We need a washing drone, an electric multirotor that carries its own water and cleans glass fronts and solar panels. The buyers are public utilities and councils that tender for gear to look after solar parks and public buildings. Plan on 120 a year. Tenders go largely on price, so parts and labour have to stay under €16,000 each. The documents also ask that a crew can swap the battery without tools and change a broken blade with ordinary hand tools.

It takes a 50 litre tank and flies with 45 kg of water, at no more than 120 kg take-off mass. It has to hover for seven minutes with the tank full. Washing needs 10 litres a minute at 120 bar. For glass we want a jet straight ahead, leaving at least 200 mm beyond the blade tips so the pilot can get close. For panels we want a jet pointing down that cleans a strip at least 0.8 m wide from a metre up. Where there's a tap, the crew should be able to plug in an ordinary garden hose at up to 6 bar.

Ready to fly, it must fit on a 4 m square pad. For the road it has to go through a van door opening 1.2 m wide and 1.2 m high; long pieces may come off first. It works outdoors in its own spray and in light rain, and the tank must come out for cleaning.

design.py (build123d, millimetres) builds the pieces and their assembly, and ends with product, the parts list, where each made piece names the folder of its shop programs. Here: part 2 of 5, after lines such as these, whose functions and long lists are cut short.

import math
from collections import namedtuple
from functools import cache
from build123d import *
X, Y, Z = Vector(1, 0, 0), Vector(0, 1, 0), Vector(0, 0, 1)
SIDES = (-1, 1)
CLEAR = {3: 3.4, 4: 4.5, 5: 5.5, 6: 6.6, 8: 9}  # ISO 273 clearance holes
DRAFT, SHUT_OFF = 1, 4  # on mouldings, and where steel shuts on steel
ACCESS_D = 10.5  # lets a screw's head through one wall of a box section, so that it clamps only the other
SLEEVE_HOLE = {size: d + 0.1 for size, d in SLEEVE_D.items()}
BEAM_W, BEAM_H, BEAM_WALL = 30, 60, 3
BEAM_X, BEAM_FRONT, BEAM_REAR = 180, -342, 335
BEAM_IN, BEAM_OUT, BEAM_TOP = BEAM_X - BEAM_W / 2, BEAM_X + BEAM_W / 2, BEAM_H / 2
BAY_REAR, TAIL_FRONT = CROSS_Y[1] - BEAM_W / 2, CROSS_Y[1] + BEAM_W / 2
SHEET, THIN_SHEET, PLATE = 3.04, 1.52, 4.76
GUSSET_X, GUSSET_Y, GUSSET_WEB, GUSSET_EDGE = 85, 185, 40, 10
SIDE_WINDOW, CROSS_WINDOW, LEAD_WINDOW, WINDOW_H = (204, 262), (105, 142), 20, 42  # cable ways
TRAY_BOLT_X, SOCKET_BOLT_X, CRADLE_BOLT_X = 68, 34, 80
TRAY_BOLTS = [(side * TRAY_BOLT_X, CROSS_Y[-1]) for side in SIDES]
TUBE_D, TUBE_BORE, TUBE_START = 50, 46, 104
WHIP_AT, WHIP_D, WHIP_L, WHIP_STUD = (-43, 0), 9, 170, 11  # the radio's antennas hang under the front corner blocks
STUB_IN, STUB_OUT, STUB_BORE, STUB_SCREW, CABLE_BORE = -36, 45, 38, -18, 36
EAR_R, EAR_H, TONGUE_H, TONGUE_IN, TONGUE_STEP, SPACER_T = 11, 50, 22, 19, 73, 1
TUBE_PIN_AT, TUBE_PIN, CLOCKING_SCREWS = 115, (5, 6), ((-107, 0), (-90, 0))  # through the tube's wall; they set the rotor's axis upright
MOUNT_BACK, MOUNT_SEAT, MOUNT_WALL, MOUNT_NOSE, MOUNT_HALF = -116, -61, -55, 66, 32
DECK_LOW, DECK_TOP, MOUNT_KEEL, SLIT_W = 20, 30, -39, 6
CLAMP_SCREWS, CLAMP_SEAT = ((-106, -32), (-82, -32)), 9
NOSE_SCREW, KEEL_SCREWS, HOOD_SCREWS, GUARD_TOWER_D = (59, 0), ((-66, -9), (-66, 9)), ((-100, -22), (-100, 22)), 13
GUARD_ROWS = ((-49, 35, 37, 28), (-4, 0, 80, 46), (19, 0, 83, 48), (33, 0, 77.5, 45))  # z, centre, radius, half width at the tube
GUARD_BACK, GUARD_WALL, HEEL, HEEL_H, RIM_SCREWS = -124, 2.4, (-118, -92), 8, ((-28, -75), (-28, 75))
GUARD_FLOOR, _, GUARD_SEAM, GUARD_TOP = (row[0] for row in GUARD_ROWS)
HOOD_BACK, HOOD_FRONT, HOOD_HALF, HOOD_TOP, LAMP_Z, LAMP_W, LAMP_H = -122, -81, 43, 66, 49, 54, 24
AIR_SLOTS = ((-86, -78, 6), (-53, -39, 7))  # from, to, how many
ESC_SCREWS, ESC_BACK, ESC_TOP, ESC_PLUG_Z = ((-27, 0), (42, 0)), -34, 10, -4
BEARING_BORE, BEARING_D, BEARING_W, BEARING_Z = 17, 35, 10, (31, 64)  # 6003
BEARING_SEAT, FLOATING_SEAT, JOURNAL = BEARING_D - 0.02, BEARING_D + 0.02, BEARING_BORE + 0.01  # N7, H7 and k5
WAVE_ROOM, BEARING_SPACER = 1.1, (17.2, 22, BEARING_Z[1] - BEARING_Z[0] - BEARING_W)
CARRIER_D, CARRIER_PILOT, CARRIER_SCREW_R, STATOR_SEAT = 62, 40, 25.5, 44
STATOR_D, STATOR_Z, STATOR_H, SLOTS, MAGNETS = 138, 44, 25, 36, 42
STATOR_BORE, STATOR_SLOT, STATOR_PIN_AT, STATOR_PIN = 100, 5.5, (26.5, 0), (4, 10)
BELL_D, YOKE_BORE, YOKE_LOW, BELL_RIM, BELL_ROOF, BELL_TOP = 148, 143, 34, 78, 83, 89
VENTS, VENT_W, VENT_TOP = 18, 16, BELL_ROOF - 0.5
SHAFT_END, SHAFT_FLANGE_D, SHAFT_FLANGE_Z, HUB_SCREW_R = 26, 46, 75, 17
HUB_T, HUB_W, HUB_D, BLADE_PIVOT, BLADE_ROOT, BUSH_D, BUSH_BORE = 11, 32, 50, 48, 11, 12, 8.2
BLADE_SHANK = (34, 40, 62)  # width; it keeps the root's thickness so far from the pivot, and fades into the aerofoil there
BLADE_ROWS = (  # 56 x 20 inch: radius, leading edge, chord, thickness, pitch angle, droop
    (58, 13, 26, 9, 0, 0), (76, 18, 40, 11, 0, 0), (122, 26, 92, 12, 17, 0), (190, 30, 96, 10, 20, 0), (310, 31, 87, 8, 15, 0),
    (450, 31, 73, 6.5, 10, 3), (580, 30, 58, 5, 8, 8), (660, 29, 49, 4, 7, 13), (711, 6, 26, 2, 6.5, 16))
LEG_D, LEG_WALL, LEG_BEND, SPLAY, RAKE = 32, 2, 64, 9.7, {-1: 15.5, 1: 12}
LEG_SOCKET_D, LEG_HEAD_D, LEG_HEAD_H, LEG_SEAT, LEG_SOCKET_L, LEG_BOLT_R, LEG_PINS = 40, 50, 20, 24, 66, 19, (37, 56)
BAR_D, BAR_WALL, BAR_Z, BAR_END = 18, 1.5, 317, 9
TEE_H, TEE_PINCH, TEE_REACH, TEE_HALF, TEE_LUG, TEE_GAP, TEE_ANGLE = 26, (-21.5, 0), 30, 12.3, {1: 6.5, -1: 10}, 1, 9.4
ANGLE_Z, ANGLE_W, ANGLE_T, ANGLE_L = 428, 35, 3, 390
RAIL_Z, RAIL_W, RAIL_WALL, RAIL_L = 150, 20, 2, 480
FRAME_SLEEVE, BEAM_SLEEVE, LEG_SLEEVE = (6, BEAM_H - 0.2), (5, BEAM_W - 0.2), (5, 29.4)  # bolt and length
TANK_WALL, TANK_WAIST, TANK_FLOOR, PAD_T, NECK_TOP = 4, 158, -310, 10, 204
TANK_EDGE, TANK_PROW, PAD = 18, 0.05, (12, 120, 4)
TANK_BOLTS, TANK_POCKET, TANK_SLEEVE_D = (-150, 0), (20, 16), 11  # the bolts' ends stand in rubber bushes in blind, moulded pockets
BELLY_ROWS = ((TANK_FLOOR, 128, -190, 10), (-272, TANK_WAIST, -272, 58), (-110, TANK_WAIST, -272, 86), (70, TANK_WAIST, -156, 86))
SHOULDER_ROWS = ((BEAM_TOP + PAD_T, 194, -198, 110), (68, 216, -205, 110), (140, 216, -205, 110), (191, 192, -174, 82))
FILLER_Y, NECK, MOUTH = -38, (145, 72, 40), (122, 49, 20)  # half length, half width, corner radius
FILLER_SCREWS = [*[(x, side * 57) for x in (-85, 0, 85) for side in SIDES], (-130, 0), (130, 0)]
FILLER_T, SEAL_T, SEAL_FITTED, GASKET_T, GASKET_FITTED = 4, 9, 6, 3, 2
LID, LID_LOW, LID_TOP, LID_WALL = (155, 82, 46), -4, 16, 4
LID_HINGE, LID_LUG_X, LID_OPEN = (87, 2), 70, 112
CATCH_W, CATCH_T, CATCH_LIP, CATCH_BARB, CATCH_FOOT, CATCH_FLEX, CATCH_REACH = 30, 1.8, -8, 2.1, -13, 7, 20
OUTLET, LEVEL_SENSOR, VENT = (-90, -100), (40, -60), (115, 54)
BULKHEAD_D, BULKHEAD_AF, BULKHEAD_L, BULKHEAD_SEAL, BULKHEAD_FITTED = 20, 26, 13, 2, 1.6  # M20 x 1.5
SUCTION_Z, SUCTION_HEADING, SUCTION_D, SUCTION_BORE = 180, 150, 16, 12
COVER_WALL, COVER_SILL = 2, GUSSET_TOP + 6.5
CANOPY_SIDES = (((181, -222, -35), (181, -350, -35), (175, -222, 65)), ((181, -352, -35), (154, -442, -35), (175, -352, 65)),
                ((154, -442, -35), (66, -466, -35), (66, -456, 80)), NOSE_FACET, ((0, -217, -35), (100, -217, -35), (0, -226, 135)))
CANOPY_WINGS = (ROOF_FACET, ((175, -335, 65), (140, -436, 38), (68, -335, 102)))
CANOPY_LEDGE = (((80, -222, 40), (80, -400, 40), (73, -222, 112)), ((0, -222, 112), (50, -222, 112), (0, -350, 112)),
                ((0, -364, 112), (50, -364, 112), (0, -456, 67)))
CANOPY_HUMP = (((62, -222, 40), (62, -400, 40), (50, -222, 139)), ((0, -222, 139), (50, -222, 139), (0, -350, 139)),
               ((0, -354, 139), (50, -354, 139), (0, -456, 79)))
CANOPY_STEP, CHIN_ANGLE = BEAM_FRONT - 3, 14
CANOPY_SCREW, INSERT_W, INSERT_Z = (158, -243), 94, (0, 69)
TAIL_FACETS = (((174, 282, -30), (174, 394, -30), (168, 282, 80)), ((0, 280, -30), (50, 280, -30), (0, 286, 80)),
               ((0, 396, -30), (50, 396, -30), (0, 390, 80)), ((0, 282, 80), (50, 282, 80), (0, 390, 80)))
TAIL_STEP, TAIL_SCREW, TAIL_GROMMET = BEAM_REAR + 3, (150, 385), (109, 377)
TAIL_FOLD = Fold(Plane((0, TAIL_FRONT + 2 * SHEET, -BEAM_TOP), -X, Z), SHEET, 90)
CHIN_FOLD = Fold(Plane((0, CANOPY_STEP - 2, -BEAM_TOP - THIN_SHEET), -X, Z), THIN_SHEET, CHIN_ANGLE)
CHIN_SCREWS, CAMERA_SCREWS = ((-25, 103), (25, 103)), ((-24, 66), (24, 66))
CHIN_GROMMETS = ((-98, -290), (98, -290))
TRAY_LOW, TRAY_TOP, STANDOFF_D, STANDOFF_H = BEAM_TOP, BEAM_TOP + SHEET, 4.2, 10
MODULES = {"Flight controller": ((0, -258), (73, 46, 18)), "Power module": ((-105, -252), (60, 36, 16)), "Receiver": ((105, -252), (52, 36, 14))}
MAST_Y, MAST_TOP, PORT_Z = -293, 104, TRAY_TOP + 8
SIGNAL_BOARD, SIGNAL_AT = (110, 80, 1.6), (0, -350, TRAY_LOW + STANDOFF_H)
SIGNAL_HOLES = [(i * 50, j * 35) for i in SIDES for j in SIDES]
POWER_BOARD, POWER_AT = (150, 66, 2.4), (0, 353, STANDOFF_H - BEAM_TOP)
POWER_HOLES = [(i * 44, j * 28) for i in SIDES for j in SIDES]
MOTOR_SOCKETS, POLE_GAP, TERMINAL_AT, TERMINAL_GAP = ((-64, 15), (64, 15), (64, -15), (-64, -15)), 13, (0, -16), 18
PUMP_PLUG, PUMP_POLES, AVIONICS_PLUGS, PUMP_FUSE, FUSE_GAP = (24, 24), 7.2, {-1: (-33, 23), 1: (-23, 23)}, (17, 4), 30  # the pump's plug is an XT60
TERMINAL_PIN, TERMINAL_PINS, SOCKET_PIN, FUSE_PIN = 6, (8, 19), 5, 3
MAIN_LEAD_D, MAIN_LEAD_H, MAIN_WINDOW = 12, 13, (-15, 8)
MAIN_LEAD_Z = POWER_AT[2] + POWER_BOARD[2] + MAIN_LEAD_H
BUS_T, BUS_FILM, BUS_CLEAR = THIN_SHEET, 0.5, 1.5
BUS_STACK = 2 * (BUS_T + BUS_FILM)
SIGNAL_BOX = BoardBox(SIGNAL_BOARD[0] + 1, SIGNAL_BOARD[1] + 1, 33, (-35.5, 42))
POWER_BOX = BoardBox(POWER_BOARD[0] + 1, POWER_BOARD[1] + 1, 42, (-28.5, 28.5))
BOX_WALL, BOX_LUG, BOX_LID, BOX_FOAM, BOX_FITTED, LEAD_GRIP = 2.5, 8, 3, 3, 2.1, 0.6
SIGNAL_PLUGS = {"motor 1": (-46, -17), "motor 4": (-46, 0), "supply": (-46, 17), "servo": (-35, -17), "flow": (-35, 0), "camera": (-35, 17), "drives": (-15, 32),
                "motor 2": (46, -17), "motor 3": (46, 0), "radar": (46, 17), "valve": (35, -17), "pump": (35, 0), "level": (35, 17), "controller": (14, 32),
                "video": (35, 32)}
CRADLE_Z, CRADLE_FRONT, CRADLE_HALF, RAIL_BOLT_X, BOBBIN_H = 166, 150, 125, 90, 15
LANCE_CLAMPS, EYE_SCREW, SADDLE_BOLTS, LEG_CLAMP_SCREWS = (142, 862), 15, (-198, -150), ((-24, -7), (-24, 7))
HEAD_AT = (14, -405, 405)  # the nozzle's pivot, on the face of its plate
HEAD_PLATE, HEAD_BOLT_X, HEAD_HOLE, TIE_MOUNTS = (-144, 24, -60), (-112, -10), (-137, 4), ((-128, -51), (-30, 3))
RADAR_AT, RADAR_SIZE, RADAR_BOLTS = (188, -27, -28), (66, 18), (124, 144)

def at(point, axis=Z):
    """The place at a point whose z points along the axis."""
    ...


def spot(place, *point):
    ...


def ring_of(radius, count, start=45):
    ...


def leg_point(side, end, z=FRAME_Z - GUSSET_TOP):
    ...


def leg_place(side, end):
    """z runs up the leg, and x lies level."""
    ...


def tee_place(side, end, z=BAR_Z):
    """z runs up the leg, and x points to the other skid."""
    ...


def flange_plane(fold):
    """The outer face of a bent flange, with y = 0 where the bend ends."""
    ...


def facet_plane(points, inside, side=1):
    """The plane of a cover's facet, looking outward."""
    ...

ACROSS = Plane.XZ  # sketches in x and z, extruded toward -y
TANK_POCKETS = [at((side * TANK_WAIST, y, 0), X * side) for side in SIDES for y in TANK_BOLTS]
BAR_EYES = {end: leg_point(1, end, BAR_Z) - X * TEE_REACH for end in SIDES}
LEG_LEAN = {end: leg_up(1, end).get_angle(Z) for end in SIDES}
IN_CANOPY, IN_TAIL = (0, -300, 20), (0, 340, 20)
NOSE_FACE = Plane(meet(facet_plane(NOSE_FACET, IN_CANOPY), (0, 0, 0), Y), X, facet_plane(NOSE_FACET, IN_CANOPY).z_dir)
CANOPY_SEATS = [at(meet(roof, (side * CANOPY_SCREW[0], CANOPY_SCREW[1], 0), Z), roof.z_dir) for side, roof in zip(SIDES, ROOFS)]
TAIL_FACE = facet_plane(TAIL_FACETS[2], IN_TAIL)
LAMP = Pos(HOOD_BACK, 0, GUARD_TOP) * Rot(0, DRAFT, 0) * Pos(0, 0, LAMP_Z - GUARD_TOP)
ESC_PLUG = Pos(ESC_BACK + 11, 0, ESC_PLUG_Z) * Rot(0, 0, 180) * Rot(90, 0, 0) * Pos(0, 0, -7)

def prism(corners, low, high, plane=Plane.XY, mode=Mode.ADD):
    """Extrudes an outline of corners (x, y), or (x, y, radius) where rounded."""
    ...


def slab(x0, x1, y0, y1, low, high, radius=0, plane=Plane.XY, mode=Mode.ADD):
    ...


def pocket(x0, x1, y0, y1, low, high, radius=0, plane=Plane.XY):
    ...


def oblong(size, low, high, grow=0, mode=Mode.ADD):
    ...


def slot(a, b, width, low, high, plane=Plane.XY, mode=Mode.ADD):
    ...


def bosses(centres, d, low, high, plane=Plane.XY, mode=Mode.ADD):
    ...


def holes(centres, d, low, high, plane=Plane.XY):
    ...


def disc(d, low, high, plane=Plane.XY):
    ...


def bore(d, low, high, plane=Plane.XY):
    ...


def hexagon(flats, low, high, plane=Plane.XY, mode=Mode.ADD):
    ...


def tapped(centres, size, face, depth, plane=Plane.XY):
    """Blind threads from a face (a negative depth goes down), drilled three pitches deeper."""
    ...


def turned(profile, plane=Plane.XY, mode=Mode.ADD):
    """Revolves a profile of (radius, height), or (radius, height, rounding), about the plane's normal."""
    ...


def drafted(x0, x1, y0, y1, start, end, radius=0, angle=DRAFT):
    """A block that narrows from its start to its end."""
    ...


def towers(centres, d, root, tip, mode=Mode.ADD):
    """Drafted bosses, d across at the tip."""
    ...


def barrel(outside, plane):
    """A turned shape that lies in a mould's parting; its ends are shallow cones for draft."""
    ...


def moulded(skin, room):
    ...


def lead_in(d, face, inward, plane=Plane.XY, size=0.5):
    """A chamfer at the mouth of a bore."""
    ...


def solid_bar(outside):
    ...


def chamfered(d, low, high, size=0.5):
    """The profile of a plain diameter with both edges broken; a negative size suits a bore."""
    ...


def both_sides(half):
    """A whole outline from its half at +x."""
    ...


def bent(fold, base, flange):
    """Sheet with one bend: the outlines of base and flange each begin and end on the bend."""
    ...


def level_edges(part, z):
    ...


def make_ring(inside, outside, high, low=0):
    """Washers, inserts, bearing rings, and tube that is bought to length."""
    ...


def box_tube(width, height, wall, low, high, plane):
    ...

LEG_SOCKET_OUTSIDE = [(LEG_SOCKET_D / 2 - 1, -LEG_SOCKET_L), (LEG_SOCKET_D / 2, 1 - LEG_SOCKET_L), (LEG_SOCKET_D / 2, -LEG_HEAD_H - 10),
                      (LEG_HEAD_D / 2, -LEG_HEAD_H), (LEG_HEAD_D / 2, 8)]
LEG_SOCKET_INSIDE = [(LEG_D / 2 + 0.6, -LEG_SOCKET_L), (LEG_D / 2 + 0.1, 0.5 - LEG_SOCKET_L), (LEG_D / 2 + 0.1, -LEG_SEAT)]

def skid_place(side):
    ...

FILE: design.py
def skid_corners(side):
    ends = [spot(leg_place(side, end), 0, 0, -LEG_SEAT) for end in SIDES]
    return [p - skid_place(side).position for p in (ends[0], *[leg_point(side, end, LEG_D / 2) for end in SIDES], ends[1])]


def skid_holes(side):
    """The plane and the size of each cross hole. The last two are opened out in the front wall for a crush sleeve."""
    places = [(leg_place(side, end) * at((0, 0, -z), X), CLEAR[4]) for end in SIDES for z in LEG_PINS]
    places += [(tee_place(side, end, z) * at((0, 0, 0), Y * side), CLEAR[5]) for end, z in ((-1, ANGLE_Z), (1, RAIL_Z))]
    return [(Plane(skid_place(side).inverse() * place), d) for place, d in places]


def make_skid(side):
    corners = skid_corners(-1)
    with BuildPart() as skid:
        with BuildLine() as path:
            FilletPolyline(*corners, radius=LEG_BEND)
        with BuildSketch(Plane(corners[0], z_dir=corners[1] - corners[0])):
            Circle(LEG_D / 2)
            Circle(LEG_D / 2 - LEG_WALL, mode=Mode.SUBTRACT)
        sweep(path=path.wire())
        for plane, d in skid_holes(-1):
            bore(d, -LEG_D, LEG_D, plane)
        for plane, _ in skid_holes(-1)[-2:]:
            bore(SLEEVE_HOLE[5], 0, LEG_D, plane)
        if side > 0:
            mirror(about=Plane.YZ, mode=Mode.REPLACE)
    return skid.part


def make_leg_socket(end):
    face = Plane(Rot(-LEG_LEAN[end], 0, 0))
    with BuildPart() as socket:
        turned(solid_bar(LEG_SOCKET_OUTSIDE))
        turned(solid_bar(LEG_SOCKET_INSIDE), mode=Mode.SUBTRACT)
        split(bisect_by=face, keep=Keep.BOTTOM)
        tapped(both_sides([(LEG_BOLT_R, 0)]), 6, 0, -16, face)
        holes([(0, -z) for z in LEG_PINS], CLEAR[4], -LEG_HEAD_D, LEG_HEAD_D, Plane.YZ)
    return socket.part


def tee_forms(hand):
    eye = ring_of(TEE_REACH, 1, hand * TEE_ANGLE)
    leg, branch = Plane((0, 0, 0), -Z, Y), Plane((0, 0, 0), -Z, (*eye[0], 0))
    with BuildPart(mode=Mode.PRIVATE) as skin:
        barrel(chamfered(LEG_D + 6, -16, 16, 0.8), leg)
        barrel(chamfered(BAR_D + 6, 0, TEE_REACH + 13, 0.8), branch)
        towers(eye, 9, 0, TEE_HALF)
        towers([TEE_PINCH], 8.5, 0, TEE_LUG[hand])
        drafted(TEE_PINCH[0] - 2, 0, -13, 13, 0, 3.2, 4)
        split(bisect_by=Plane.XY.offset(TEE_GAP / 2))
    with BuildPart(mode=Mode.PRIVATE) as room:
        disc(LEG_D, -25, 25, leg)
        disc(BAR_D + 0.1, 0, 2 * TEE_REACH, branch)
        bosses(eye, CLEAR[4], 0, TEE_HALF)
        towers([TEE_PINCH], 3.8 if hand > 0 else 2.5, 0, TEE_LUG[hand])
    return skin.part, room.part


def make_tee_shell(hand):
    """A left and a right shell clamp a leg and pin the crossbar's end."""
    with BuildPart() as shell:
        moulded(*tee_forms(hand))
    return shell.part


def make_crossbar(end):
    eye = BAR_EYES[end].X
    with BuildPart() as bar:
        disc(BAR_D, -eye - BAR_END, eye + BAR_END, Plane.YZ)
        bore(BAR_D - 2 * BAR_WALL, -eye - BAR_END, eye + BAR_END, Plane.YZ)
        holes([(x, 0) for x in (-eye, eye, *(RADAR_BOLTS if end < 0 else ()))], CLEAR[4], -BAR_D, BAR_D, ACROSS)
    return bar.part


def make_front_angle():
    with BuildPart() as angle:
        slab(-ANGLE_T, 0, -ANGLE_W / 2, ANGLE_W / 2, -ANGLE_L / 2, ANGLE_L / 2, 0, Plane.YZ)
        slab(-ANGLE_W, 0, -ANGLE_W / 2, ANGLE_T - ANGLE_W / 2, -ANGLE_L / 2, ANGLE_L / 2, 0, Plane.YZ)
        holes(both_sides([(leg_point(1, -1, ANGLE_Z).X, 0)]), CLEAR[5], 0, ANGLE_T, ACROSS)
        holes([(HEAD_AT[0] + x, -ANGLE_W / 2) for x in HEAD_BOLT_X], CLEAR[4], -ANGLE_W, 0)
    return angle.part


def make_rear_rail():
    with BuildPart() as rail:
        box_tube(RAIL_W, RAIL_W, RAIL_WALL, -RAIL_L / 2, RAIL_L / 2, Plane.YZ)
        for x, open_side in ((leg_point(1, 1, RAIL_Z).X, 1), (RAIL_BOLT_X, -1)):
            holes(both_sides([(x, 0)]), CLEAR[5], -RAIL_W, RAIL_W, ACROSS)
            holes(both_sides([(x, 0)]), ACCESS_D, 0, open_side * RAIL_W, ACROSS)
        holes([(x, 0) for x in SADDLE_BOLTS], CLEAR[4], 0, RAIL_W)
        holes([(x, 0) for x in SADDLE_BOLTS], ACCESS_D, -RAIL_W, 0)
    return rail.part


# ---------------------------------------------------------------- tank and covers

def tank_loft(rows, inset, prow=0):
    """A solid through rounded-off rows, its front drawn out to a shallow prow; an inset gives the room inside it."""
    sections = []
    for z, half, front, rear in rows:
        corners = both_sides([(half, front), (half, rear)]) + ([(0, front - half * prow)] if prow else [])
        sections.append([Vector(x, y, z) for x, y in corners])
    sides = [[a[k - 1], a[k], b[k], b[k - 1]] for a, b in zip(sections, sections[1:]) for k in range(len(a))]
    with BuildPart(mode=Mode.PRIVATE) as body:
        add(Solid(Shell([Face(Wire.make_polygon(corners)) for corners in (sections[0], *sides, sections[-1])])))
        offset(amount=-TANK_EDGE, kind=Kind.INTERSECTION)
        offset(amount=TANK_EDGE - inset, kind=Kind.ARC)
    return body.part


@cache
def tank_body(inset=0):
    """A belly that hangs below the frame, a shoulder that sits on the beams, and an oblong neck."""
    with BuildPart(mode=Mode.PRIVATE) as body:
        add(tank_loft(BELLY_ROWS, inset))
        add(tank_loft(SHOULDER_ROWS, inset, TANK_PROW))
        half, width, radius = (v - inset for v in NECK)
        slab(-half, half, FILLER_Y - width, FILLER_Y + width, SHOULDER_ROWS[-2][0], NECK_TOP - inset, radius)
        fillet(level_edges(body, NECK_TOP - inset), 6 - inset)
        fillet(creases(body.part), 3 + inset)
        r, floor = TANK_POCKET[0] / 2 + inset, -TANK_POCKET[1] - inset
        for place in TANK_POCKETS:
            turned(solid_bar([(r, floor, 2 + inset), (r, -inset, 6 - inset), (r + 7, -inset), (r + 7, 1)]), Plane(place), Mode.SUBTRACT)
    return body.part


def make_tank():
    with BuildPart() as tank:
        add(tank_body())
        add(tank_body(TANK_WALL), mode=Mode.SUBTRACT)
        pocket(-MOUTH[0], MOUTH[0], FILLER_Y - MOUTH[1], FILLER_Y + MOUTH[1], NECK_TOP - 8, NECK_TOP, MOUTH[2])
        holes([(x, y + FILLER_Y) for x, y in FILLER_SCREWS], CLEAR[4], NECK_TOP - 8, NECK_TOP)
        holes([OUTLET, LEVEL_SENSOR], BULKHEAD_D + 0.5, TANK_FLOOR, TANK_FLOOR + 8)
        holes([VENT], BULKHEAD_D + 0.5, SHOULDER_ROWS[-1][0] - 8, NECK_TOP)
    return tank.part


def faceted(facets, inside, inset, low):
    """The convex solid behind a set of facets."""
    with BuildPart(mode=Mode.PRIVATE) as body:
        slab(-250, 250, inside[1] - 250, inside[1] + 250, low, 200)
        for points in facets:
            for side in SIDES:
                split(bisect_by=facet_plane(points, inside, side).offset(-inset), keep=Keep.BOTTOM)
    return body.part


def canopy_body(inset, low):
    """Two sloping wings with a hump between them for the satellite antenna."""
    with BuildPart(mode=Mode.PRIVATE) as body:
        for roof in (CANOPY_WINGS, CANOPY_LEDGE, CANOPY_HUMP):
            add(faceted(CANOPY_SIDES + roof, IN_CANOPY, inset, low))
        fillet([e for e in body.part.edges() if e.is_interior], 4 + inset)
        fillet([e for e in creases(body.part) if e.center().Z > low + 1], 7 - inset)
    return body.part


def creases(part):
    """The edges at which two faces meet at an angle."""
    normals = {}
    for face in part.faces():
        for edge in face.edges():
            normals.setdefault(edge, []).append(face.normal_at(edge @ 0.5))
    return [edge for edge, pair in normals.items() if pair[0].get_angle(pair[-1]) > 2]


def make_canopy():
    with BuildPart() as canopy:
        add(canopy_body(0, -BEAM_TOP - 5))
        add(canopy_body(COVER_WALL, -BEAM_TOP - 10), mode=Mode.SUBTRACT)
        pocket(-200, 200, CANOPY_STEP, -200, -60, COVER_SILL)
        split(bisect_by=flange_plane(CHIN_FOLD))
        for seat in CANOPY_SEATS:
            bore(CLEAR[4], -5, 1, Plane(seat))
    return canopy.part


def tail_body(inset, low):
    with BuildPart(mode=Mode.PRIVATE) as body:
        add(faceted(TAIL_FACETS, IN_TAIL, inset, low))
        fillet([e for e in body.edges() if e.center().Z > low + 1], 7 - inset)
    return body.part


def make_tail_cover():
    with BuildPart() as cover:
        add(tail_body(0, -BEAM_TOP))
        add(tail_body(COVER_WALL, -BEAM_TOP - 5), mode=Mode.SUBTRACT)
        pocket(-200, 200, 200, TAIL_STEP, -60, COVER_SILL)
    return cover.part


def make_tail_block():
    """Bonded inside the tail cover; a screw from below draws it onto the power tray"""
    floor = SHEET - BEAM_TOP
    with BuildPart() as block:
        slab(-15, 15, TAIL_SCREW[1] - 6, TAIL_SCREW[1] + 15, floor, floor + 14, 3)
        split(bisect_by=TAIL_FACE.offset(-COVER_WALL), keep=Keep.BOTTOM)
        holes([(0, TAIL_SCREW[1])], 2.6, floor, floor + 14)
    return block.part


def make_nose_insert():
    with BuildPart() as insert:
        prism(both_sides([(INSERT_W / 2, INSERT_Z[0], 2), (INSERT_W / 2, INSERT_Z[1], 15)]), 0, COVER_WALL)
    return insert.part


def make_nose_block():
    """Bonded inside the canopy; the chin cover's screws go into it"""
    floor = flange_plane(CHIN_FOLD).offset(THIN_SHEET)
    with BuildPart() as block:
        slab(-34, 34, 96, 130, 0, 14, 3, floor)
        split(bisect_by=NOSE_FACE.offset(-COVER_WALL), keep=Keep.BOTTOM)
        holes(CHIN_SCREWS, 2.6, 0, 14, floor)
    return block.part


def make_chin_cover():
    neck = GUSSET_X - 2
    with BuildPart() as cover:
        bent(CHIN_FOLD, both_sides([(neck, 0), (neck, -37, 2), (123, -37), (163, -77), (163, -112, 4)]),
             both_sides([(neck, 0), (neck, 4, 1), (174, 4, 2), (148, 91, 8), (62, 114, 8)]))
        holes(TRAY_BOLTS, CLEAR[6], -40, 0)
        holes(CHIN_GROMMETS, 20, -40, 0)
        holes(CHIN_SCREWS, CLEAR[4], 0, THIN_SHEET, flange_plane(CHIN_FOLD))
        holes(CAMERA_SCREWS, CLEAR[3], 0, THIN_SHEET, flange_plane(CHIN_FOLD))
    return cover.part


def make_grommet(panel):
    with BuildPart() as grommet:
        turned([(8, -2), (12, -2), (12, 0), (10, 0), (10, panel), (11, panel), (10, panel + 2), (8, panel + 2)])
    return grommet.part


def make_tank_pad():
    with BuildPart() as pad:
        oblong(PAD, 0, PAD_T)
    return pad.part


def make_tank_bush():
    """It leaves the tank 1 mm all round its bolt and 1.5 mm to the beam, before the rubber gives."""
    r, depth = TANK_POCKET[0] / 2 + 0.2, TANK_POCKET[1]
    with BuildPart() as bush:
        turned([(5, 2 - depth), (r - 1, 2 - depth), (r, 3 - depth), (r, 0), (r + 7, 0), (r + 1, 4), (6, 4), (5, 2)])
    return bush.part


TANK_SLEEVE_OUTSIDE = [(7.5, -1.5), (7.5, 0), (TANK_SLEEVE_D / 2 - 0.05, 0), *chamfered(TANK_SLEEVE_D - 0.1, 0, BEAM_SLEEVE[1], 0.3)[2:]]
TANK_SLEEVE_BORE = (8.2, 16)  # diameter, and where the thread begins


def make_tank_sleeve():
    """A flanged nut right through the side beam, which keeps the leads off the tank bolt."""
    with BuildPart() as sleeve:
        turned(solid_bar(TANK_SLEEVE_OUTSIDE))
        bore(8, 0, BEAM_W)
        bore(TANK_SLEEVE_BORE[0], -2, TANK_SLEEVE_BORE[1])
    return sleeve.part


def bulkhead(head):
    """A fitting's hexagon, and the thread that passes through the gasket and the tank's wall into a back nut."""
    hexagon(BULKHEAD_AF, -BULKHEAD_FITTED - head, -BULKHEAD_FITTED)
    disc(BULKHEAD_D, -BULKHEAD_FITTED, BULKHEAD_L)


def make_back_nut():
    with BuildPart() as nut:
        hexagon(BULKHEAD_AF, TANK_WALL, BULKHEAD_L - 1)
        bore(BULKHEAD_D, 0, BULKHEAD_L)
    return nut.part


def make_vent():
    with BuildPart() as vent:
        bulkhead(7)
        bore(SUCTION_BORE, -6, BULKHEAD_L)
        holes([(0, -4.5)], 4, -BULKHEAD_AF, BULKHEAD_AF, ACROSS)
    return vent.part


def make_filler_frame():
    """The lid's seat, hinge lugs and catch lip. It is bolted on the tank's neck, on bosses that set the gasket's squeeze."""
    (y, z), past = LID_HINGE, math.radians(LID_OPEN - 90)
    knee = 5 * math.tan(past / 2)
    with BuildPart() as frame:
        oblong(NECK, 0, FILLER_T, 3)
        bosses(FILLER_SCREWS, 9, -GASKET_FITTED, 0)
        oblong(MOUTH, 0, FILLER_T, -2, Mode.SUBTRACT)
        for side in SIDES:
            prism([(NECK[1] + 1, z - 5), (y + 12, z - 5), (y + 12, z + 5 - (12 - knee) * math.tan(past)), (y + knee, z + 5), (NECK[1] + 1, z + 5)],
                  side * LID_LUG_X - 6, side * LID_LUG_X + 6, Plane.YZ)
        prism([(-NECK[1] - 1, CATCH_LIP), (-LID[1] - 1, CATCH_LIP), (-LID[1] - 1, CATCH_LIP + 0.8), (1 - LID[1], CATCH_LIP + 6), (1 - LID[1], FILLER_T),
               (-NECK[1] - 1, FILLER_T)], -12, 12, Plane.YZ)
        holes([LID_HINGE], 3.1, -100, 100, Plane.YZ)
        holes(FILLER_SCREWS, CLEAR[4], -GASKET_FITTED, FILLER_T)
    return frame.part


def make_strainer():
    with BuildPart() as strainer:
        oblong(MOUTH, 0, 1.5, 2)
        oblong(MOUTH, -45, 0, -2.3)
        oblong(MOUTH, -44, 1.5, -3.3, Mode.SUBTRACT)
    return strainer.part


def make_lid():
    ceiling, tab, (y, z) = FILLER_T + SEAL_FITTED, -LID[1] - 1.5, LID_HINGE
    with BuildPart() as lid:
        oblong(LID, LID_LOW, LID_TOP)
        fillet(level_edges(lid, LID_TOP), 6)
        oblong(LID, LID_TOP - 3, LID_TOP, -14, Mode.SUBTRACT)
        chamfer(lid.faces().sort_by(Axis.Z)[-1].inner_wires()[0].edges(), 2.5)
        oblong(LID, LID_LOW, ceiling, -LID_WALL, Mode.SUBTRACT)
        for x in (-LID_LUG_X, LID_LUG_X):
            prism([(LID[1] - 1, z - 4.5), (y + 4.5, z - 4.5, 4), (y + 4.5, z + 4.5, 4), (LID[1] - 1, z + 4.5)], x - 14, x + 14, Plane.YZ)
            pocket(x - 6.4, x + 6.4, NECK[1], 100, LID_LOW, z + 6)
        holes([LID_HINGE], 3.3, -100, 100, Plane.YZ)
        pocket(-CATCH_W / 2 - 2, CATCH_W / 2 + 2, tab, -NECK[1], LID_LOW, ceiling - 1)
        back, grip, ledge = tab - CATCH_T, tab - CATCH_REACH, CATCH_FOOT + 13
        prism([(tab + 7, LID_TOP - 1), (back, LID_TOP - 1, 2), (back, CATCH_FOOT + 3), (back - 1.5, CATCH_FOOT + 3), (back - 5, ledge + 2.5, 3),
               (grip, ledge + 2.5, 1), (grip, ledge, 1), (back - 7, ledge, 2), (back - 3.5, CATCH_FOOT, 2),
               (tab - 0.5, CATCH_FOOT), (tab + CATCH_BARB, CATCH_LIP - 0.6), (tab + CATCH_BARB, CATCH_LIP), (tab, CATCH_LIP), (tab, LID_TOP - 5), (tab + 7, LID_TOP - 5)],
              -CATCH_W / 2, CATCH_W / 2, Plane.YZ)
    return lid.part


def make_foam_ring(thick, outside, inside):
    """Soft EPDM foam that presses with about 5 kPa as fitted, drawn at its free thickness."""
    with BuildPart() as seal:
        oblong(outside, 0, thick)
        oblong(inside, 0, thick, mode=Mode.SUBTRACT)
    return seal.part


# ---------------------------------------------------------------- pods

CARRIER_OUTSIDE = [(CARRIER_PILOT / 2 - 0.52, DECK_TOP - 3), (CARRIER_PILOT / 2 - 0.02, DECK_TOP - 2.5), (CARRIER_PILOT / 2 - 0.02, DECK_TOP),
                   (CARRIER_D / 2, DECK_TOP), (CARRIER_D / 2, STATOR_Z), (STATOR_SEAT / 2 - 0.02, STATOR_Z),
                   (STATOR_SEAT / 2 - 0.02, BEARING_Z[1] + BEARING_W - 1), (STATOR_SEAT / 2 - 1.02, BEARING_Z[1] + BEARING_W)]
CARRIER_INSIDE = [(BEARING_SEAT / 2 + 0.5, DECK_TOP - 3), (BEARING_SEAT / 2, DECK_TOP - 2.5), (BEARING_SEAT / 2, BEARING_Z[0] + BEARING_W),
                  (BEARING_SEAT / 2 - 2, BEARING_Z[0] + BEARING_W), (BEARING_SEAT / 2 - 2, BEARING_Z[1] - WAVE_ROOM), (FLOATING_SEAT / 2, BEARING_Z[1] - WAVE_ROOM),
                  (FLOATING_SEAT / 2, BEARING_Z[1] + BEARING_W - 0.5), (FLOATING_SEAT / 2 + 0.5, BEARING_Z[1] + BEARING_W)]
CIRCLIP_GROOVE = (16.2, BEARING_Z[0] - 1.2, BEARING_Z[0] - 0.1)  # DIN 471 for a 17 mm shaft: diameter, from, to
SHAFT_OUTSIDE = [(JOURNAL / 2 - 0.8, SHAFT_END), (JOURNAL / 2, SHAFT_END + 0.8), (JOURNAL / 2, BEARING_Z[1] + BEARING_W),
                 (11, BEARING_Z[1] + BEARING_W), (11, SHAFT_FLANGE_Z), (SHAFT_FLANGE_D / 2, SHAFT_FLANGE_Z), (SHAFT_FLANGE_D / 2, BELL_ROOF),
                 (7.98, BELL_ROOF), (7.98, BELL_TOP + 4.5), (7.48, BELL_TOP + 5)]
BELL_OUTSIDE = [(YOKE_BORE / 2 - 0.54, BELL_RIM - 5), (YOKE_BORE / 2 - 0.04, BELL_RIM - 4.5), (YOKE_BORE / 2 - 0.04, BELL_RIM), (BELL_D / 2, BELL_RIM),
                (BELL_D / 2, BELL_ROOF + 1.5), (BELL_D / 2 - 1, BELL_ROOF + 2.5), (30, BELL_TOP)]
BELL_INSIDE = [(68, BELL_RIM - 5), (68, BELL_ROOF), (8, BELL_ROOF), (8, BELL_TOP)]
BUSH_OUTSIDE = chamfered(BUSH_D - 0.1, 0, BLADE_ROOT + 2 * SPACER_T - 0.2, 0.3)

def make_motor_mount():
    """A split clamp for 50 mm tube, with a deck for the motor."""
    with BuildPart() as mount:
        prism(both_sides([(15, MOUNT_KEEL, 4), (29.5, -10, 20), (MOUNT_HALF, DECK_LOW - 2), (MOUNT_HALF, DECK_TOP)]), MOUNT_BACK, MOUNT_WALL, Plane.YZ)
        prism([(MOUNT_WALL, -MOUNT_HALF), (28, -MOUNT_HALF, 20), (MOUNT_NOSE, -7, 5), (MOUNT_NOSE, 7, 5), (28, MOUNT_HALF, 20), (MOUNT_WALL, MOUNT_HALF)], DECK_LOW, DECK_TOP)
        bore(TUBE_D, MOUNT_BACK, MOUNT_SEAT, Plane.YZ)
        bore(STUB_BORE, MOUNT_SEAT, MOUNT_WALL, Plane.YZ)
        lead_in(TUBE_D, MOUNT_BACK, 1, Plane.YZ)
        pocket(MOUNT_BACK, MOUNT_WALL, -SLIT_W / 2, SLIT_W / 2, MOUNT_KEEL, 0)
        holes(CLAMP_SCREWS, 10, CLAMP_SEAT, 30, ACROSS)
        holes(CLAMP_SCREWS, CLEAR[5], 0, CLAMP_SEAT, ACROSS)
        holes(CLAMP_SCREWS, 5, -30, 0, ACROSS)
        bore(CARRIER_PILOT, DECK_LOW, DECK_TOP)
        holes(ring_of(CARRIER_SCREW_R, 4), CLEAR[5], DECK_LOW, DECK_TOP)
        holes([NOSE_SCREW], 4, DECK_LOW, DECK_TOP)
        holes(CLOCKING_SCREWS, 5, 0, DECK_TOP)
        tapped(HOOD_SCREWS, 3, DECK_TOP, -7)
        tapped(KEEL_SCREWS, 4, MOUNT_KEEL, 9)
    return mount.part


def make_stator_carrier():
    with BuildPart() as carrier:
        turned(CARRIER_OUTSIDE + CARRIER_INSIDE[::-1])
        tapped(ring_of(CARRIER_SCREW_R, 4), 5, DECK_TOP, 9)
        r, floor = STATOR_PIN[0] / 2, STATOR_Z - STATOR_PIN[1] / 2
        turned([(0, floor - 0.6 * r), (r, floor), (r, STATOR_Z), (0, STATOR_Z)], Plane(Pos(*STATOR_PIN_AT)), Mode.SUBTRACT)
    return carrier.part


def make_bearing_cap():
    with BuildPart() as cap:
        disc(2 * MOUNT_HALF - 1, 0, SHEET)
        holes(ring_of(CARRIER_SCREW_R, 4), CLEAR[5], 0, SHEET)
    return cap.part


def make_wave_washer():
    """Lifts the upper bearing's outer ring with about 100 N, so that both bearings run preloaded"""
    wave = [(x, (WAVE_ROOM - 0.2) * (k % 2)) for k, x in enumerate((-18, -13, -5, 5, 13, 18))]
    with BuildPart() as washer:
        prism([*wave, *[(x, z + 0.4) for x, z in reversed(wave)]], -BEARING_D, BEARING_D, ACROSS)
        add(make_ring(BEARING_D - 6, BEARING_D - 0.5, 2 * WAVE_ROOM), mode=Mode.INTERSECT)
    return washer.part


def make_rotor_shaft():
    with BuildPart() as shaft:
        turned(solid_bar(SHAFT_OUTSIDE))
        d, low, high = CIRCLIP_GROOVE
        turned([(d / 2, low), (d, low), (d, high), (d / 2, high)], mode=Mode.SUBTRACT)
        holes(ring_of(HUB_SCREW_R, 4), 5, SHAFT_FLANGE_Z, BELL_ROOF)
    return shaft.part


def make_rotor_bell():
    """The vents in its rim pump cooling air through the stator."""
    with BuildPart() as bell:
        turned(BELL_OUTSIDE + BELL_INSIDE[::-1])
        with BuildSketch(Plane.XY.offset(VENT_TOP)):
            with PolarLocations(BELL_D / 2 - 3, VENTS):
                Rectangle(12, VENT_W)
        extrude(amount=-12, mode=Mode.SUBTRACT)
        holes(ring_of(HUB_SCREW_R, 4), CLEAR[5], BELL_ROOF, BELL_TOP)
    return bell.part


def make_propeller_hub():
    with BuildPart() as hub:
        slot((-BLADE_PIVOT, 0), (BLADE_PIVOT, 0), HUB_W, 0, HUB_T)
        disc(HUB_D, 0, HUB_T)
        fillet([e for e in hub.part.edges().filter_by(Axis.Z) if abs(e.center().X) < HUB_D / 2], 8)
        bore(16, 0, HUB_T)
        holes(ring_of(HUB_SCREW_R, 4), CLEAR[5], 0, HUB_T)
        holes(ring_of(BLADE_PIVOT, 2, 0), 8, 0, HUB_T)
    return hub.part


def make_hub_plate():
    with BuildPart() as plate:
        slab(-BLADE_PIVOT, BLADE_PIVOT, -10, 10, 0, PLATE)
        bosses(ring_of(BLADE_PIVOT, 2, 0), 28, 0, PLATE)
        fillet([e for e in plate.part.edges().filter_by(Axis.Z) if abs(e.center().Y) > 5], 10)
        holes(ring_of(BLADE_PIVOT, 2, 0), 8.4, 0, PLATE)
    return plate.part


def make_blade_bush():
    """0.2 shorter than blade and washers: the bolt squeezes the washers by so much, and then clamps the bush."""
    with BuildPart() as bush:
        turned(solid_bar(BUSH_OUTSIDE))
        bore(BUSH_BORE, 0, 2 * BLADE_ROOT)
    return bush.part


def blade_rows(count=28):
    """The blade's rows with their corners eased, at even steps along the span."""
    rows = BLADE_ROWS
    for _ in range(3):
        rows = [rows[0], *[[p + (q - p) * share for p, q in zip(a, b)] for a, b in zip(rows, rows[1:]) for share in (0.25, 0.75)], rows[-1]]
    for k in range(count):
        radius = rows[0][0] + (rows[-1][0] - rows[0][0]) * k / (count - 1)
        a, b = next(pair for pair in zip(rows, rows[1:]) if pair[1][0] >= radius - 1e-6)
        yield [p + (q - p) * (radius - a[0]) / (b[0] - a[0]) for p, q in zip(a, b)]


def make_blade(hand):
    """hand 1 turns anticlockwise. The origin is the blade's pivot."""
    sections = []
    for radius, lead, chord, thick, pitch, droop in blade_rows():
        plane = Plane(Pos(radius - BLADE_PIVOT, 0, -droop) * Rot(pitch, 0, 0) * Plane.YZ.location)
        stations = [(k / 6) ** 2 for k in range(7)]
        half = [1.3 * thick * math.sqrt(u) * (1 - u) + 0.35 * u for u in stations]
        camber = [0.007 * pitch * chord * u * (1 - u) for u in stations]
        upper, lower = ([(lead - u * chord, c + side * h) for u, c, h in zip(stations, camber, half)] for side in (1, -1))
        with BuildSketch(plane) as section:
            with BuildLine():
                add(Edge.make_spline([Vector(p) for p in upper[::-1] + lower[1:]], parameters=list(range(13))))
                Line(lower[-1], upper[-1])
            make_face()
        sections.append(section.sketch.face())
    with BuildPart() as blade:
        loft(sections)
        disc(36, -BLADE_ROOT / 2, BLADE_ROOT / 2)
        width, full, faded = BLADE_SHANK
        prism([(0, -BLADE_ROOT / 2), (full, -BLADE_ROOT / 2, 20), (faded, -1), (faded, 1), (full, BLADE_ROOT / 2, 20), (0, BLADE_ROOT / 2)], -width / 2, width / 2, ACROSS)
        bore(BUSH_D, -BLADE_ROOT, BLADE_ROOT)
        if hand < 0:
            mirror(about=Plane.XZ, mode=Mode.REPLACE)
    return blade.part


def teardrop(z, centre, radius, half, inset=0):
    """The guard's outline: round about the motor, narrowing to the tube."""
    reach = centre - GUARD_BACK
    touch = math.pi - math.atan2(half, reach) - math.acos(radius / math.hypot(reach, half))
    x, y = centre + (radius - inset) * math.cos(touch), (radius - inset) * math.sin(touch)
    back = GUARD_BACK + min(inset, GUARD_WALL) + abs(z - GUARD_SEAM) * math.tan(math.radians(SHUT_OFF))
    with BuildSketch(Plane.XY.offset(z), mode=Mode.PRIVATE) as outline:
        with BuildLine():
            ThreePointArc((x, -y), (centre + radius - inset, 0), (x, y))
            Polyline((x, y), (back, half - inset), (back, inset - half), (x, -y))
        make_face()
    return outline.sketch.face()


def guard_forms():
    floor, seats = GUARD_FLOOR + GUARD_WALL, (([NOSE_SCREW], DECK_LOW), (KEEL_SCREWS, MOUNT_KEEL))
    with BuildPart(mode=Mode.PRIVATE) as skin:
        loft([teardrop(*row) for row in GUARD_ROWS[:3]], ruled=True)
        drafted(*HEEL, -26, 26, GUARD_FLOOR, GUARD_FLOOR - HEEL_H, 5, 20)
        for side in SIDES:
            drafted(24, 56, side * 21, side * 25, GUARD_FLOOR, GUARD_FLOOR - 4, 1.5, 10)
        towers(RIM_SCREWS, 8, GUARD_SEAM, GUARD_SEAM - 11)
        towers([NOSE_SCREW], GUARD_TOWER_D, GUARD_SEAM, DECK_LOW)  # rises past the seam to bear on the mount's deck
        for centres, z in seats:
            towers(centres, 8.5, GUARD_FLOOR, z - GUARD_WALL, Mode.SUBTRACT)
    with BuildPart(mode=Mode.PRIVATE) as room:
        loft([teardrop(*row, 1.15 * GUARD_WALL) for row in GUARD_ROWS[:3]], ruled=True)
        split(bisect_by=Plane.XY.offset(floor))
        drafted(HEEL[0] + 2, HEEL[1] - 2, -24, 24, floor, floor - HEEL_H, 4, 20)
        towers(RIM_SCREWS, 7, -20, GUARD_SEAM, Mode.SUBTRACT)
        for centres, z in seats:
            towers(centres, GUARD_TOWER_D, floor, z, Mode.SUBTRACT)
            bosses(centres, CLEAR[4], z - 4, z)
        prism(both_sides([(TUBE_D / 2 + 0.6, -TUBE_D / 2 - 1, TUBE_D / 2), (TUBE_D / 2 + 2, GUARD_SEAM)]), GUARD_BACK - 1, GUARD_BACK + 7, Plane.YZ)
        slab(-20, 35, -17, 17, GUARD_FLOOR - 1, floor, 3)
        for start, end, count in AIR_SLOTS:
            for y in range(4 - 4 * count, 4 * count, 8):
                slot((start, y), (end, y), 5, GUARD_FLOOR - 1, floor)
        bosses([(sum(HEEL) / 2, side * 15) for side in SIDES], 4, GUARD_FLOOR - HEEL_H - 1, floor)
        bosses(ESC_SCREWS, CLEAR[4], GUARD_FLOOR - 1, floor)
        bosses(RIM_SCREWS, 2.3, GUARD_SEAM - 8.5, GUARD_SEAM)
    return skin.part, room.part


def make_pod_guard():
    """The tub under the motor. Its floor lets the controller's fins out, cooling air in, and rain away."""
    with BuildPart() as guard:
        moulded(*guard_forms())
    return guard.part


def hood(inset):
    with BuildPart(mode=Mode.PRIVATE) as body:
        drafted(HOOD_BACK + inset, HOOD_FRONT - inset, inset - HOOD_HALF, HOOD_HALF - inset, GUARD_TOP - inset, HOOD_TOP - inset)
        chamfer([e for e in level_edges(body, HOOD_TOP - inset) if abs(e.center().Y) > 1], 11 - 0.6 * inset)
        fillet([e for e in body.edges() if e.center().Z > GUARD_TOP + 1], 4 - inset)
    return body.part


def cover_forms():
    with BuildPart(mode=Mode.PRIVATE) as skin:
        loft([teardrop(*row) for row in GUARD_ROWS[2:]], ruled=True)
        add(hood(0))
        for y in range(-24, 25, 8):
            drafted(HOOD_FRONT - 3, HOOD_FRONT + 4, y - 1.2, y + 1.2, GUARD_TOP, HOOD_TOP - 3)
        towers(HOOD_SCREWS, 6.5, HOOD_TOP, DECK_TOP + GUARD_WALL, Mode.SUBTRACT)
        towers(RIM_SCREWS, 8.2, GUARD_SEAM, GUARD_SEAM + GUARD_WALL)
        towers(RIM_SCREWS, 6.5, GUARD_TOP, GUARD_SEAM + GUARD_WALL, Mode.SUBTRACT)
    with BuildPart(mode=Mode.PRIVATE) as room:
        loft([teardrop(*row, GUARD_WALL) for row in GUARD_ROWS[2:]], ruled=True)
        split(bisect_by=Plane.XY.offset(GUARD_TOP - GUARD_WALL), keep=Keep.BOTTOM)
        add(hood(GUARD_WALL))
        towers(HOOD_SCREWS, 10.5, HOOD_TOP, DECK_TOP, Mode.SUBTRACT)
        towers(RIM_SCREWS, 9.4, GUARD_TOP, GUARD_SEAM, Mode.SUBTRACT)
        disc(BELL_D + 2, GUARD_TOP - GUARD_WALL, GUARD_TOP)
        disc(TUBE_D + 2, GUARD_BACK - 1, GUARD_BACK + 4, Plane.YZ)
        bosses(HOOD_SCREWS, CLEAR[3], DECK_TOP, DECK_TOP + 4)
        bosses(RIM_SCREWS, CLEAR[3], GUARD_SEAM, GUARD_SEAM + 4)
    return skin.part, room.part


def make_pod_cover():
    """The collar round the motor, with a finned hood over the clamp that holds the lamp."""
    with BuildPart() as cover:
        moulded(*cover_forms())
        bore(8, 0, GUARD_WALL + 1, Plane(LAMP * Plane.YZ.location))
    return cover.part


def make_lamp():
    with BuildPart() as lamp:
        slab(-LAMP_W / 2, LAMP_W / 2, -LAMP_H / 2, LAMP_H / 2, -11, 0, 4, Plane.YZ)
        fillet(lamp.faces().sort_by(Axis.X)[0].edges(), 3)
        disc(7.6, 0, 3, Plane.YZ)
    return lamp.part


def make_motor_controller():
    floor = GUARD_FLOOR + GUARD_WALL
    with BuildPart() as controller:
        slab(ESC_BACK, 49, -26, 26, floor, ESC_TOP, 6)
        for y in range(-14, 15, 7):
            slab(-18, 33, y - 1, y + 1, floor - 5, floor)
        holes(ESC_SCREWS, 4, floor, floor + 10)
        prism(plug_key(0), -1, 11, Plane(ESC_PLUG * Plane.YZ.location), Mode.SUBTRACT)
    return controller.part


def make_stator_core():
    with BuildPart() as core:
        with BuildSketch():
            Circle(STATOR_D / 2)
            Circle(STATOR_BORE / 2, mode=Mode.SUBTRACT)
            with PolarLocations(STATOR_D / 2 - 7, SLOTS):
                Rectangle(16, STATOR_SLOT, mode=Mode.SUBTRACT)
        extrude(amount=STATOR_H)
    return core.part


def make_stator_hub():
    """The aluminium spider inside the ring of laminations; a pin in its boss takes the torque."""
    with BuildPart() as hub:
        with BuildSketch():
            Circle(STATOR_BORE / 2)
            Circle(STATOR_BORE / 2 - 2, mode=Mode.SUBTRACT)
            with PolarLocations(0, 3, angular_range=180):
                Rectangle(STATOR_BORE - 2, 3)
            Circle(STATOR_SEAT / 2 + 3)
            with Locations(STATOR_PIN_AT):
                Circle(4.5)
            Circle(STATOR_SEAT / 2, mode=Mode.SUBTRACT)
        extrude(amount=STATOR_H)
        holes([STATOR_PIN_AT], STATOR_PIN[0] + 0.1, 0, STATOR_PIN[1])
    return hub.part


def make_stator_winding():
    with BuildPart() as winding:
        with BuildSketch():
            with PolarLocations(STATOR_D / 2 - 9, SLOTS):
                Rectangle(10, STATOR_SLOT - 0.4)
        extrude(amount=STATOR_H)
        for face, out in ((0, -6), (STATOR_H, 6)):
            turned([(53, face), (66, face), (64, face + out), (55, face + out)])
    return winding.part


def make_magnet_ring():
    with BuildPart() as ring:
        disc(BELL_D, YOKE_LOW, BELL_RIM)
        bore(YOKE_BORE, YOKE_LOW, BELL_RIM)
        with BuildSketch(Plane.XY.offset(STATOR_Z)):
            with PolarLocations(STATOR_D / 2 + 2, MAGNETS):
                Rectangle(3, 8.5)
        extrude(amount=STATOR_H)
    return ring.part


# ---------------------------------------------------------------- electrics

def module_screws(name):
    (x, y), size = MODULES[name]
    return [(x + side * (size[0] / 2 - 8), y) for side in SIDES]


def board_posts(place, points):
    return [(place[0] + x, place[1] + y) for x, y in points]


def make_avionics_tray():
    """Carries the flight electronics and the canopy"""
    with BuildPart() as tray:
        prism(both_sides([(164, -230, 5), (164, -270, 5), (80, -270, 8), (80, -346, 8), (69, -396, 4)]), 0, SHEET)
        holes(board_posts(SIGNAL_AT, box_lugs(SIGNAL_BOX)), CLEAR[3], 0, SHEET)
        holes(board_posts(SIGNAL_AT, SIGNAL_HOLES), STANDOFF_D, 0, SHEET)
        holes([p for name in MODULES for p in module_screws(name)], CLEAR[3], 0, SHEET)
        holes([(0, MAST_Y), *both_sides([CANOPY_SCREW])], 4, 0, SHEET)
        holes(TRAY_BOLTS, CLEAR[6], 0, SHEET)
    return tray.part


def make_canopy_post():
    """Its top leans with the canopy's wing"""
    seat = Plane(Pos(*CANOPY_SCREW, TRAY_TOP).inverse() * CANOPY_SEATS[1]).offset(-COVER_WALL)
    with BuildPart() as post:
        slab(-10, 6, -6, 6, 0, 45, 3)
        split(bisect_by=seat, keep=Keep.BOTTOM)
        bore(4.95, -9, 0, seat)
        bore(2.6, 0, 13)
    return post.part


def make_antenna_mast():
    high = MAST_TOP - TRAY_TOP
    with BuildPart() as mast:
        turned([(1.3, 0), (10, 0), (10, 3), (6, 12), (6, high - 10), (15, high - 2), (15, high), (4, high), (4, 16), (1.3, 13)])
    return mast.part


def make_module(name):
    length, width, high = MODULES[name][1]
    with BuildPart() as module:
        slab(-length / 2, length / 2, -width / 2, width / 2, 0, high, 4)
        chamfer(level_edges(module, high), 1)
        holes(both_sides([(length / 2 - 8, 0)]), 3, 0, 6)
        for side in SIDES:
            pocket(side * (length / 2 - 2), side * length / 2, -13, 13, 5, 11)
    return module.part


def make_satellite_antenna():
    with BuildPart() as antenna:
        disc(62, 0, 16)
        fillet(level_edges(antenna, 16), 7)
    return antenna.part


def make_whip_antenna():
    with BuildPart() as whip:
        disc(6, -WHIP_STUD, 0)
        hexagon(11, 0, 5)
        turned(solid_bar([(WHIP_D / 2 + 0.5, 5), (WHIP_D / 2, 30), (WHIP_D / 2 - 0.5, WHIP_L, 3)]))
    return whip.part


def make_signal_board():
    length, width, thick = SIGNAL_BOARD
    with BuildPart() as board:
        slab(-length / 2, length / 2, -width / 2, width / 2, 0, thick)
        holes(SIGNAL_HOLES, 3.2, 0, thick)
    return board.part


def pole_pins(pole):
    """The places and sizes of one pole's pins (1 is plus). The left sockets are turned round, so that plus lies beside the key in all four."""
    return [*[((x, y + pole * math.copysign(POLE_GAP / 2, x)), SOCKET_PIN) for x, y in MOTOR_SOCKETS],
            *[((TERMINAL_AT[0] + pole * x, TERMINAL_AT[1]), TERMINAL_PIN) for x in TERMINAL_PINS]]


def pair(centre, gap):
    return [(centre[0] + side * gap / 2, centre[1]) for side in SIDES]


def make_power_board():
    length, width, thick = POWER_BOARD
    with BuildPart() as board:
        slab(-length / 2, length / 2, -width / 2, width / 2, 0, thick)
        holes(POWER_HOLES, 3.2, 0, thick)
        for centre, d in pole_pins(1) + pole_pins(-1):
            holes([centre], d, 0, thick)
        holes(pair(PUMP_FUSE, FUSE_GAP), FUSE_PIN, 0, thick)
        holes(pair(PUMP_PLUG, PUMP_POLES), 4.5, 0, thick)
    return board.part


def bus_layer(thick, grow):
    """Clear of the standoffs, and of the leads of the fuse, plugs and capacitors."""
    a, b = 73 + grow, 30 + grow
    prism(both_sides([(36 + grow, -b, 2), (36 + grow, -22 - grow, 3), (52 - grow, -22 - grow, 3), (52 - grow, -b, 2), (a, -b, 3), (a, b, 3), (52 - grow, b, 2),
                      (52 - grow, 15 + grow, 4)]), 0, thick)
    for x, y in pair(PUMP_FUSE, FUSE_GAP):
        holes(both_sides([(x, y)]), 13 - grow, 0, thick)


def make_bus_plate():
    """Soldered on the plus pins under the board; turned over, on the minus pins."""
    with BuildPart() as plate:
        bus_layer(BUS_T, 0)
        for centre, d in pole_pins(1):
            holes([centre], d, 0, BUS_T)
        *sockets, (inner, _), (outer, _) = pole_pins(-1)
        holes([centre for centre, _ in sockets], SOCKET_PIN + 2 * BUS_CLEAR, 0, BUS_T)
        slot(inner, outer, TERMINAL_PIN + 2 * BUS_CLEAR, 0, BUS_T, mode=Mode.SUBTRACT)
    return plate.part


def make_bus_insulator():
    with BuildPart() as film:
        bus_layer(BUS_FILM, 1)
        for centre, d in pole_pins(1) + pole_pins(-1):
            holes([centre], d + 0.2, 0, BUS_FILM)
    return film.part


def make_gap_pad():
    """Insulates the lower bus plate, and leads its heat into the tray."""
    with BuildPart() as pad:
        slab(-73, 73, -22, 15, 0, STANDOFF_H - SHEET - BUS_STACK + 0.4)
    return pad.part


def box_size(box):
    return box.length / 2, box.width / 2, 1


def box_lugs(box):
    return [(side * (box.length / 2 + BOX_WALL + BOX_LUG / 2), y) for side in SIDES for y in box.lugs]


def box_ears(box, low, high):
    for x, y in box_lugs(box):
        slot((x / 2, y), (x, y), BOX_LUG, low, high)


def box_wall(box):
    """Stands on a foam gasket and carries a foam membrane; the lugs' bosses set the squeeze of both."""
    oblong(box_size(box), BOX_FITTED, box.high, BOX_WALL)
    box_ears(box, BOX_FITTED, BOX_LUG)
    box_ears(box, box.high - BOX_LUG, box.high)
    for low in (0, box.high):
        bosses(box_lugs(box), BOX_LUG - 1, low, low + BOX_FITTED)
    oblong(box_size(box), 0, box.high, mode=Mode.SUBTRACT)
    holes(box_lugs(box), 2.3, 0, box.high + BOX_FITTED)


def make_signal_box():
    with BuildPart() as wall:
        box_wall(SIGNAL_BOX)
    return wall.part


PLUG_SEAL, LEAD_SEAL, PORT_SEAL_T = (31, 8, 4), (TERMINAL_GAP / 2 + 9, 9, 6), 4
POWER_FLOOR = POWER_AT[2] - STANDOFF_H + SHEET
PLUG_PORTS = [Plane((side * POWER_BOX.length / 2, 0, STANDOFF_H - SHEET + POWER_BOARD[2] + 7), Y, X * side) for side in SIDES]
LEAD_PORT = Plane((0, -POWER_BOX.width / 2, MAIN_LEAD_Z - POWER_FLOOR), X, -Y)
SIGNAL_LEADS = [(centre, 4 if name in ("controller", "drives") else 3) for name, centre in SIGNAL_PLUGS.items()]
POWER_LEADS = [*[(centre, 4.5) for centre in pair(PUMP_PLUG, PUMP_POLES)], *[(centre, 4) for centre in AVIONICS_PLUGS.values()]]


def make_power_box():
    with BuildPart() as wall:
        box_wall(POWER_BOX)
        for plane, (a, b, radius) in (*[(port, PLUG_SEAL) for port in PLUG_PORTS], (LEAD_PORT, LEAD_SEAL)):
            pocket(-a, a, -b, b, 0, BOX_WALL, radius, plane)
    return wall.part


def make_box_gasket(box):
    return make_foam_ring(BOX_FOAM, [v + BOX_WALL for v in box_size(box)], (box.length / 2 - 2, box.width / 2 - 2, 2))


def make_box_membrane(box, leads):
    """Closed-cell foam that seals the lid, and each lead in a hole of its own."""
    with BuildPart() as membrane:
        oblong(box_size(box), 0, BOX_FOAM, BOX_WALL)
        for centre, d in leads:
            holes([centre], d - LEAD_GRIP, 0, BOX_FOAM)
    return membrane.part


def make_box_lid(box, leads):
    with BuildPart() as lid:
        oblong(box_size(box), 0, BOX_LID, BOX_WALL)
        box_ears(box, 0, BOX_LID)
        holes(box_lugs(box), CLEAR[3], 0, BOX_LID)
        for centre, d in leads:
            holes([centre], d + 1, 0, BOX_LID)
    return lid.part


def make_plug_seal():
    """Two greased motor plugs squeeze through it into their sockets."""
    with BuildPart() as seal:
        oblong(PLUG_SEAL, 0, PORT_SEAL_T)
        for _, y in MOTOR_SOCKETS[1:3]:
            pocket(y - 13.2, y + 13.2, -5.7, 5.7, 0, PORT_SEAL_T, 2.7)
    return seal.part


def make_lead_seal():
    with BuildPart() as seal:
        oblong(LEAD_SEAL, 0, PORT_SEAL_T)
        holes(pair((0, 0), TERMINAL_GAP), MAIN_LEAD_D - 0.4, 0, PORT_SEAL_T)
    return seal.part


def make_lead_duct():
    """Keeps the two main leads apart, and off the edges of both trays and the beam."""
    with BuildPart() as duct:
        slab(0.3 - LEAD_WINDOW, LEAD_WINDOW - 0.3, MAIN_WINDOW[0] + 0.3, MAIN_WINDOW[1] - 0.3, -TAIL_FRONT - SHEET - 2, SHEET - BAY_REAR, 6, ACROSS)
        holes(pair((0, MAIN_LEAD_Z), TERMINAL_GAP), MAIN_LEAD_D + 1, -BEAM_REAR, SHEET - BAY_REAR, ACROSS)
    return duct.part


def make_power_tray():
    """The rear lower cover: it carries the power board and the tail cover"""
    step, rear = (TAIL_FOLD.plane.origin.Y - y for y in (TAIL_STEP + 1, 393))
    with BuildPart() as tray:
        bent(TAIL_FOLD, both_sides([(95, 0), (95, -4, 1.5), (163, -4, 3), (163, step, 1.5), (171, step, 2), (171, rear, 6)]), both_sides([(95, 0), (95, 44, 5)]))
        holes(board_posts(POWER_AT, POWER_HOLES), STANDOFF_D, -BEAM_TOP, 0)
        holes(both_sides([TAIL_SCREW]), CLEAR[4], -BEAM_TOP, 0)
        holes([TAIL_GROMMET], 20, -BEAM_TOP, 0)
        holes(board_posts(POWER_AT, box_lugs(POWER_BOX)), CLEAR[3], -BEAM_TOP, SHEET - BEAM_TOP)
        pocket(-LEAD_WINDOW, LEAD_WINDOW, *MAIN_WINDOW, -TAIL_FRONT - SHEET, -TAIL_FRONT, 6, ACROSS)
        holes(both_sides([(SOCKET_BOLT_X, 0), (CRADLE_BOLT_X, 0)]), CLEAR[5], -TAIL_FRONT - SHEET, -TAIL_FRONT, ACROSS)
    return tray.part


def plug_key(grow):
    """One cut corner, beside the plus pole, lets the plug in one way only."""
    half, low, high = 12 + grow, 2 - grow, 12 + grow
    return [(-half, low), (half, low), (half, high - 3), (half - 3, high), (-half, high)]


def make_motor_socket():
    with BuildPart() as socket:
        slab(-11, 11, -13.5, 13.5, 0, 14, 1)
        prism(plug_key(0), -1, 11, Plane.YZ, Mode.SUBTRACT)
        bosses([(0, side * POLE_GAP / 2) for side in SIDES], SOCKET_PIN - 0.1, -POWER_BOARD[2] - BUS_STACK, 0)
    return socket.part


def make_motor_plug():
    with BuildPart() as plug:
        prism(plug_key(0.02), -1, 11, Plane.YZ)
        slab(-13.5, 13.5, 1, 13, 11, 27, 3, Plane.YZ)
    return plug.part


def make_battery_terminal():
    with BuildPart() as terminal:
        slab(-24, 24, -9, 9, 0, MAIN_LEAD_H + 11, 2)
        bosses(both_sides([(x, 0) for x in TERMINAL_PINS]), TERMINAL_PIN - 0.1, -POWER_BOARD[2] - BUS_STACK, 0)
        holes(pair((0, MAIN_LEAD_H), TERMINAL_GAP), MAIN_LEAD_D + 0.5, 1, 9, ACROSS)
        holes(pair((0, -3), TERMINAL_GAP), 8, MAIN_LEAD_H + 9, MAIN_LEAD_H + 11)
    return terminal.part
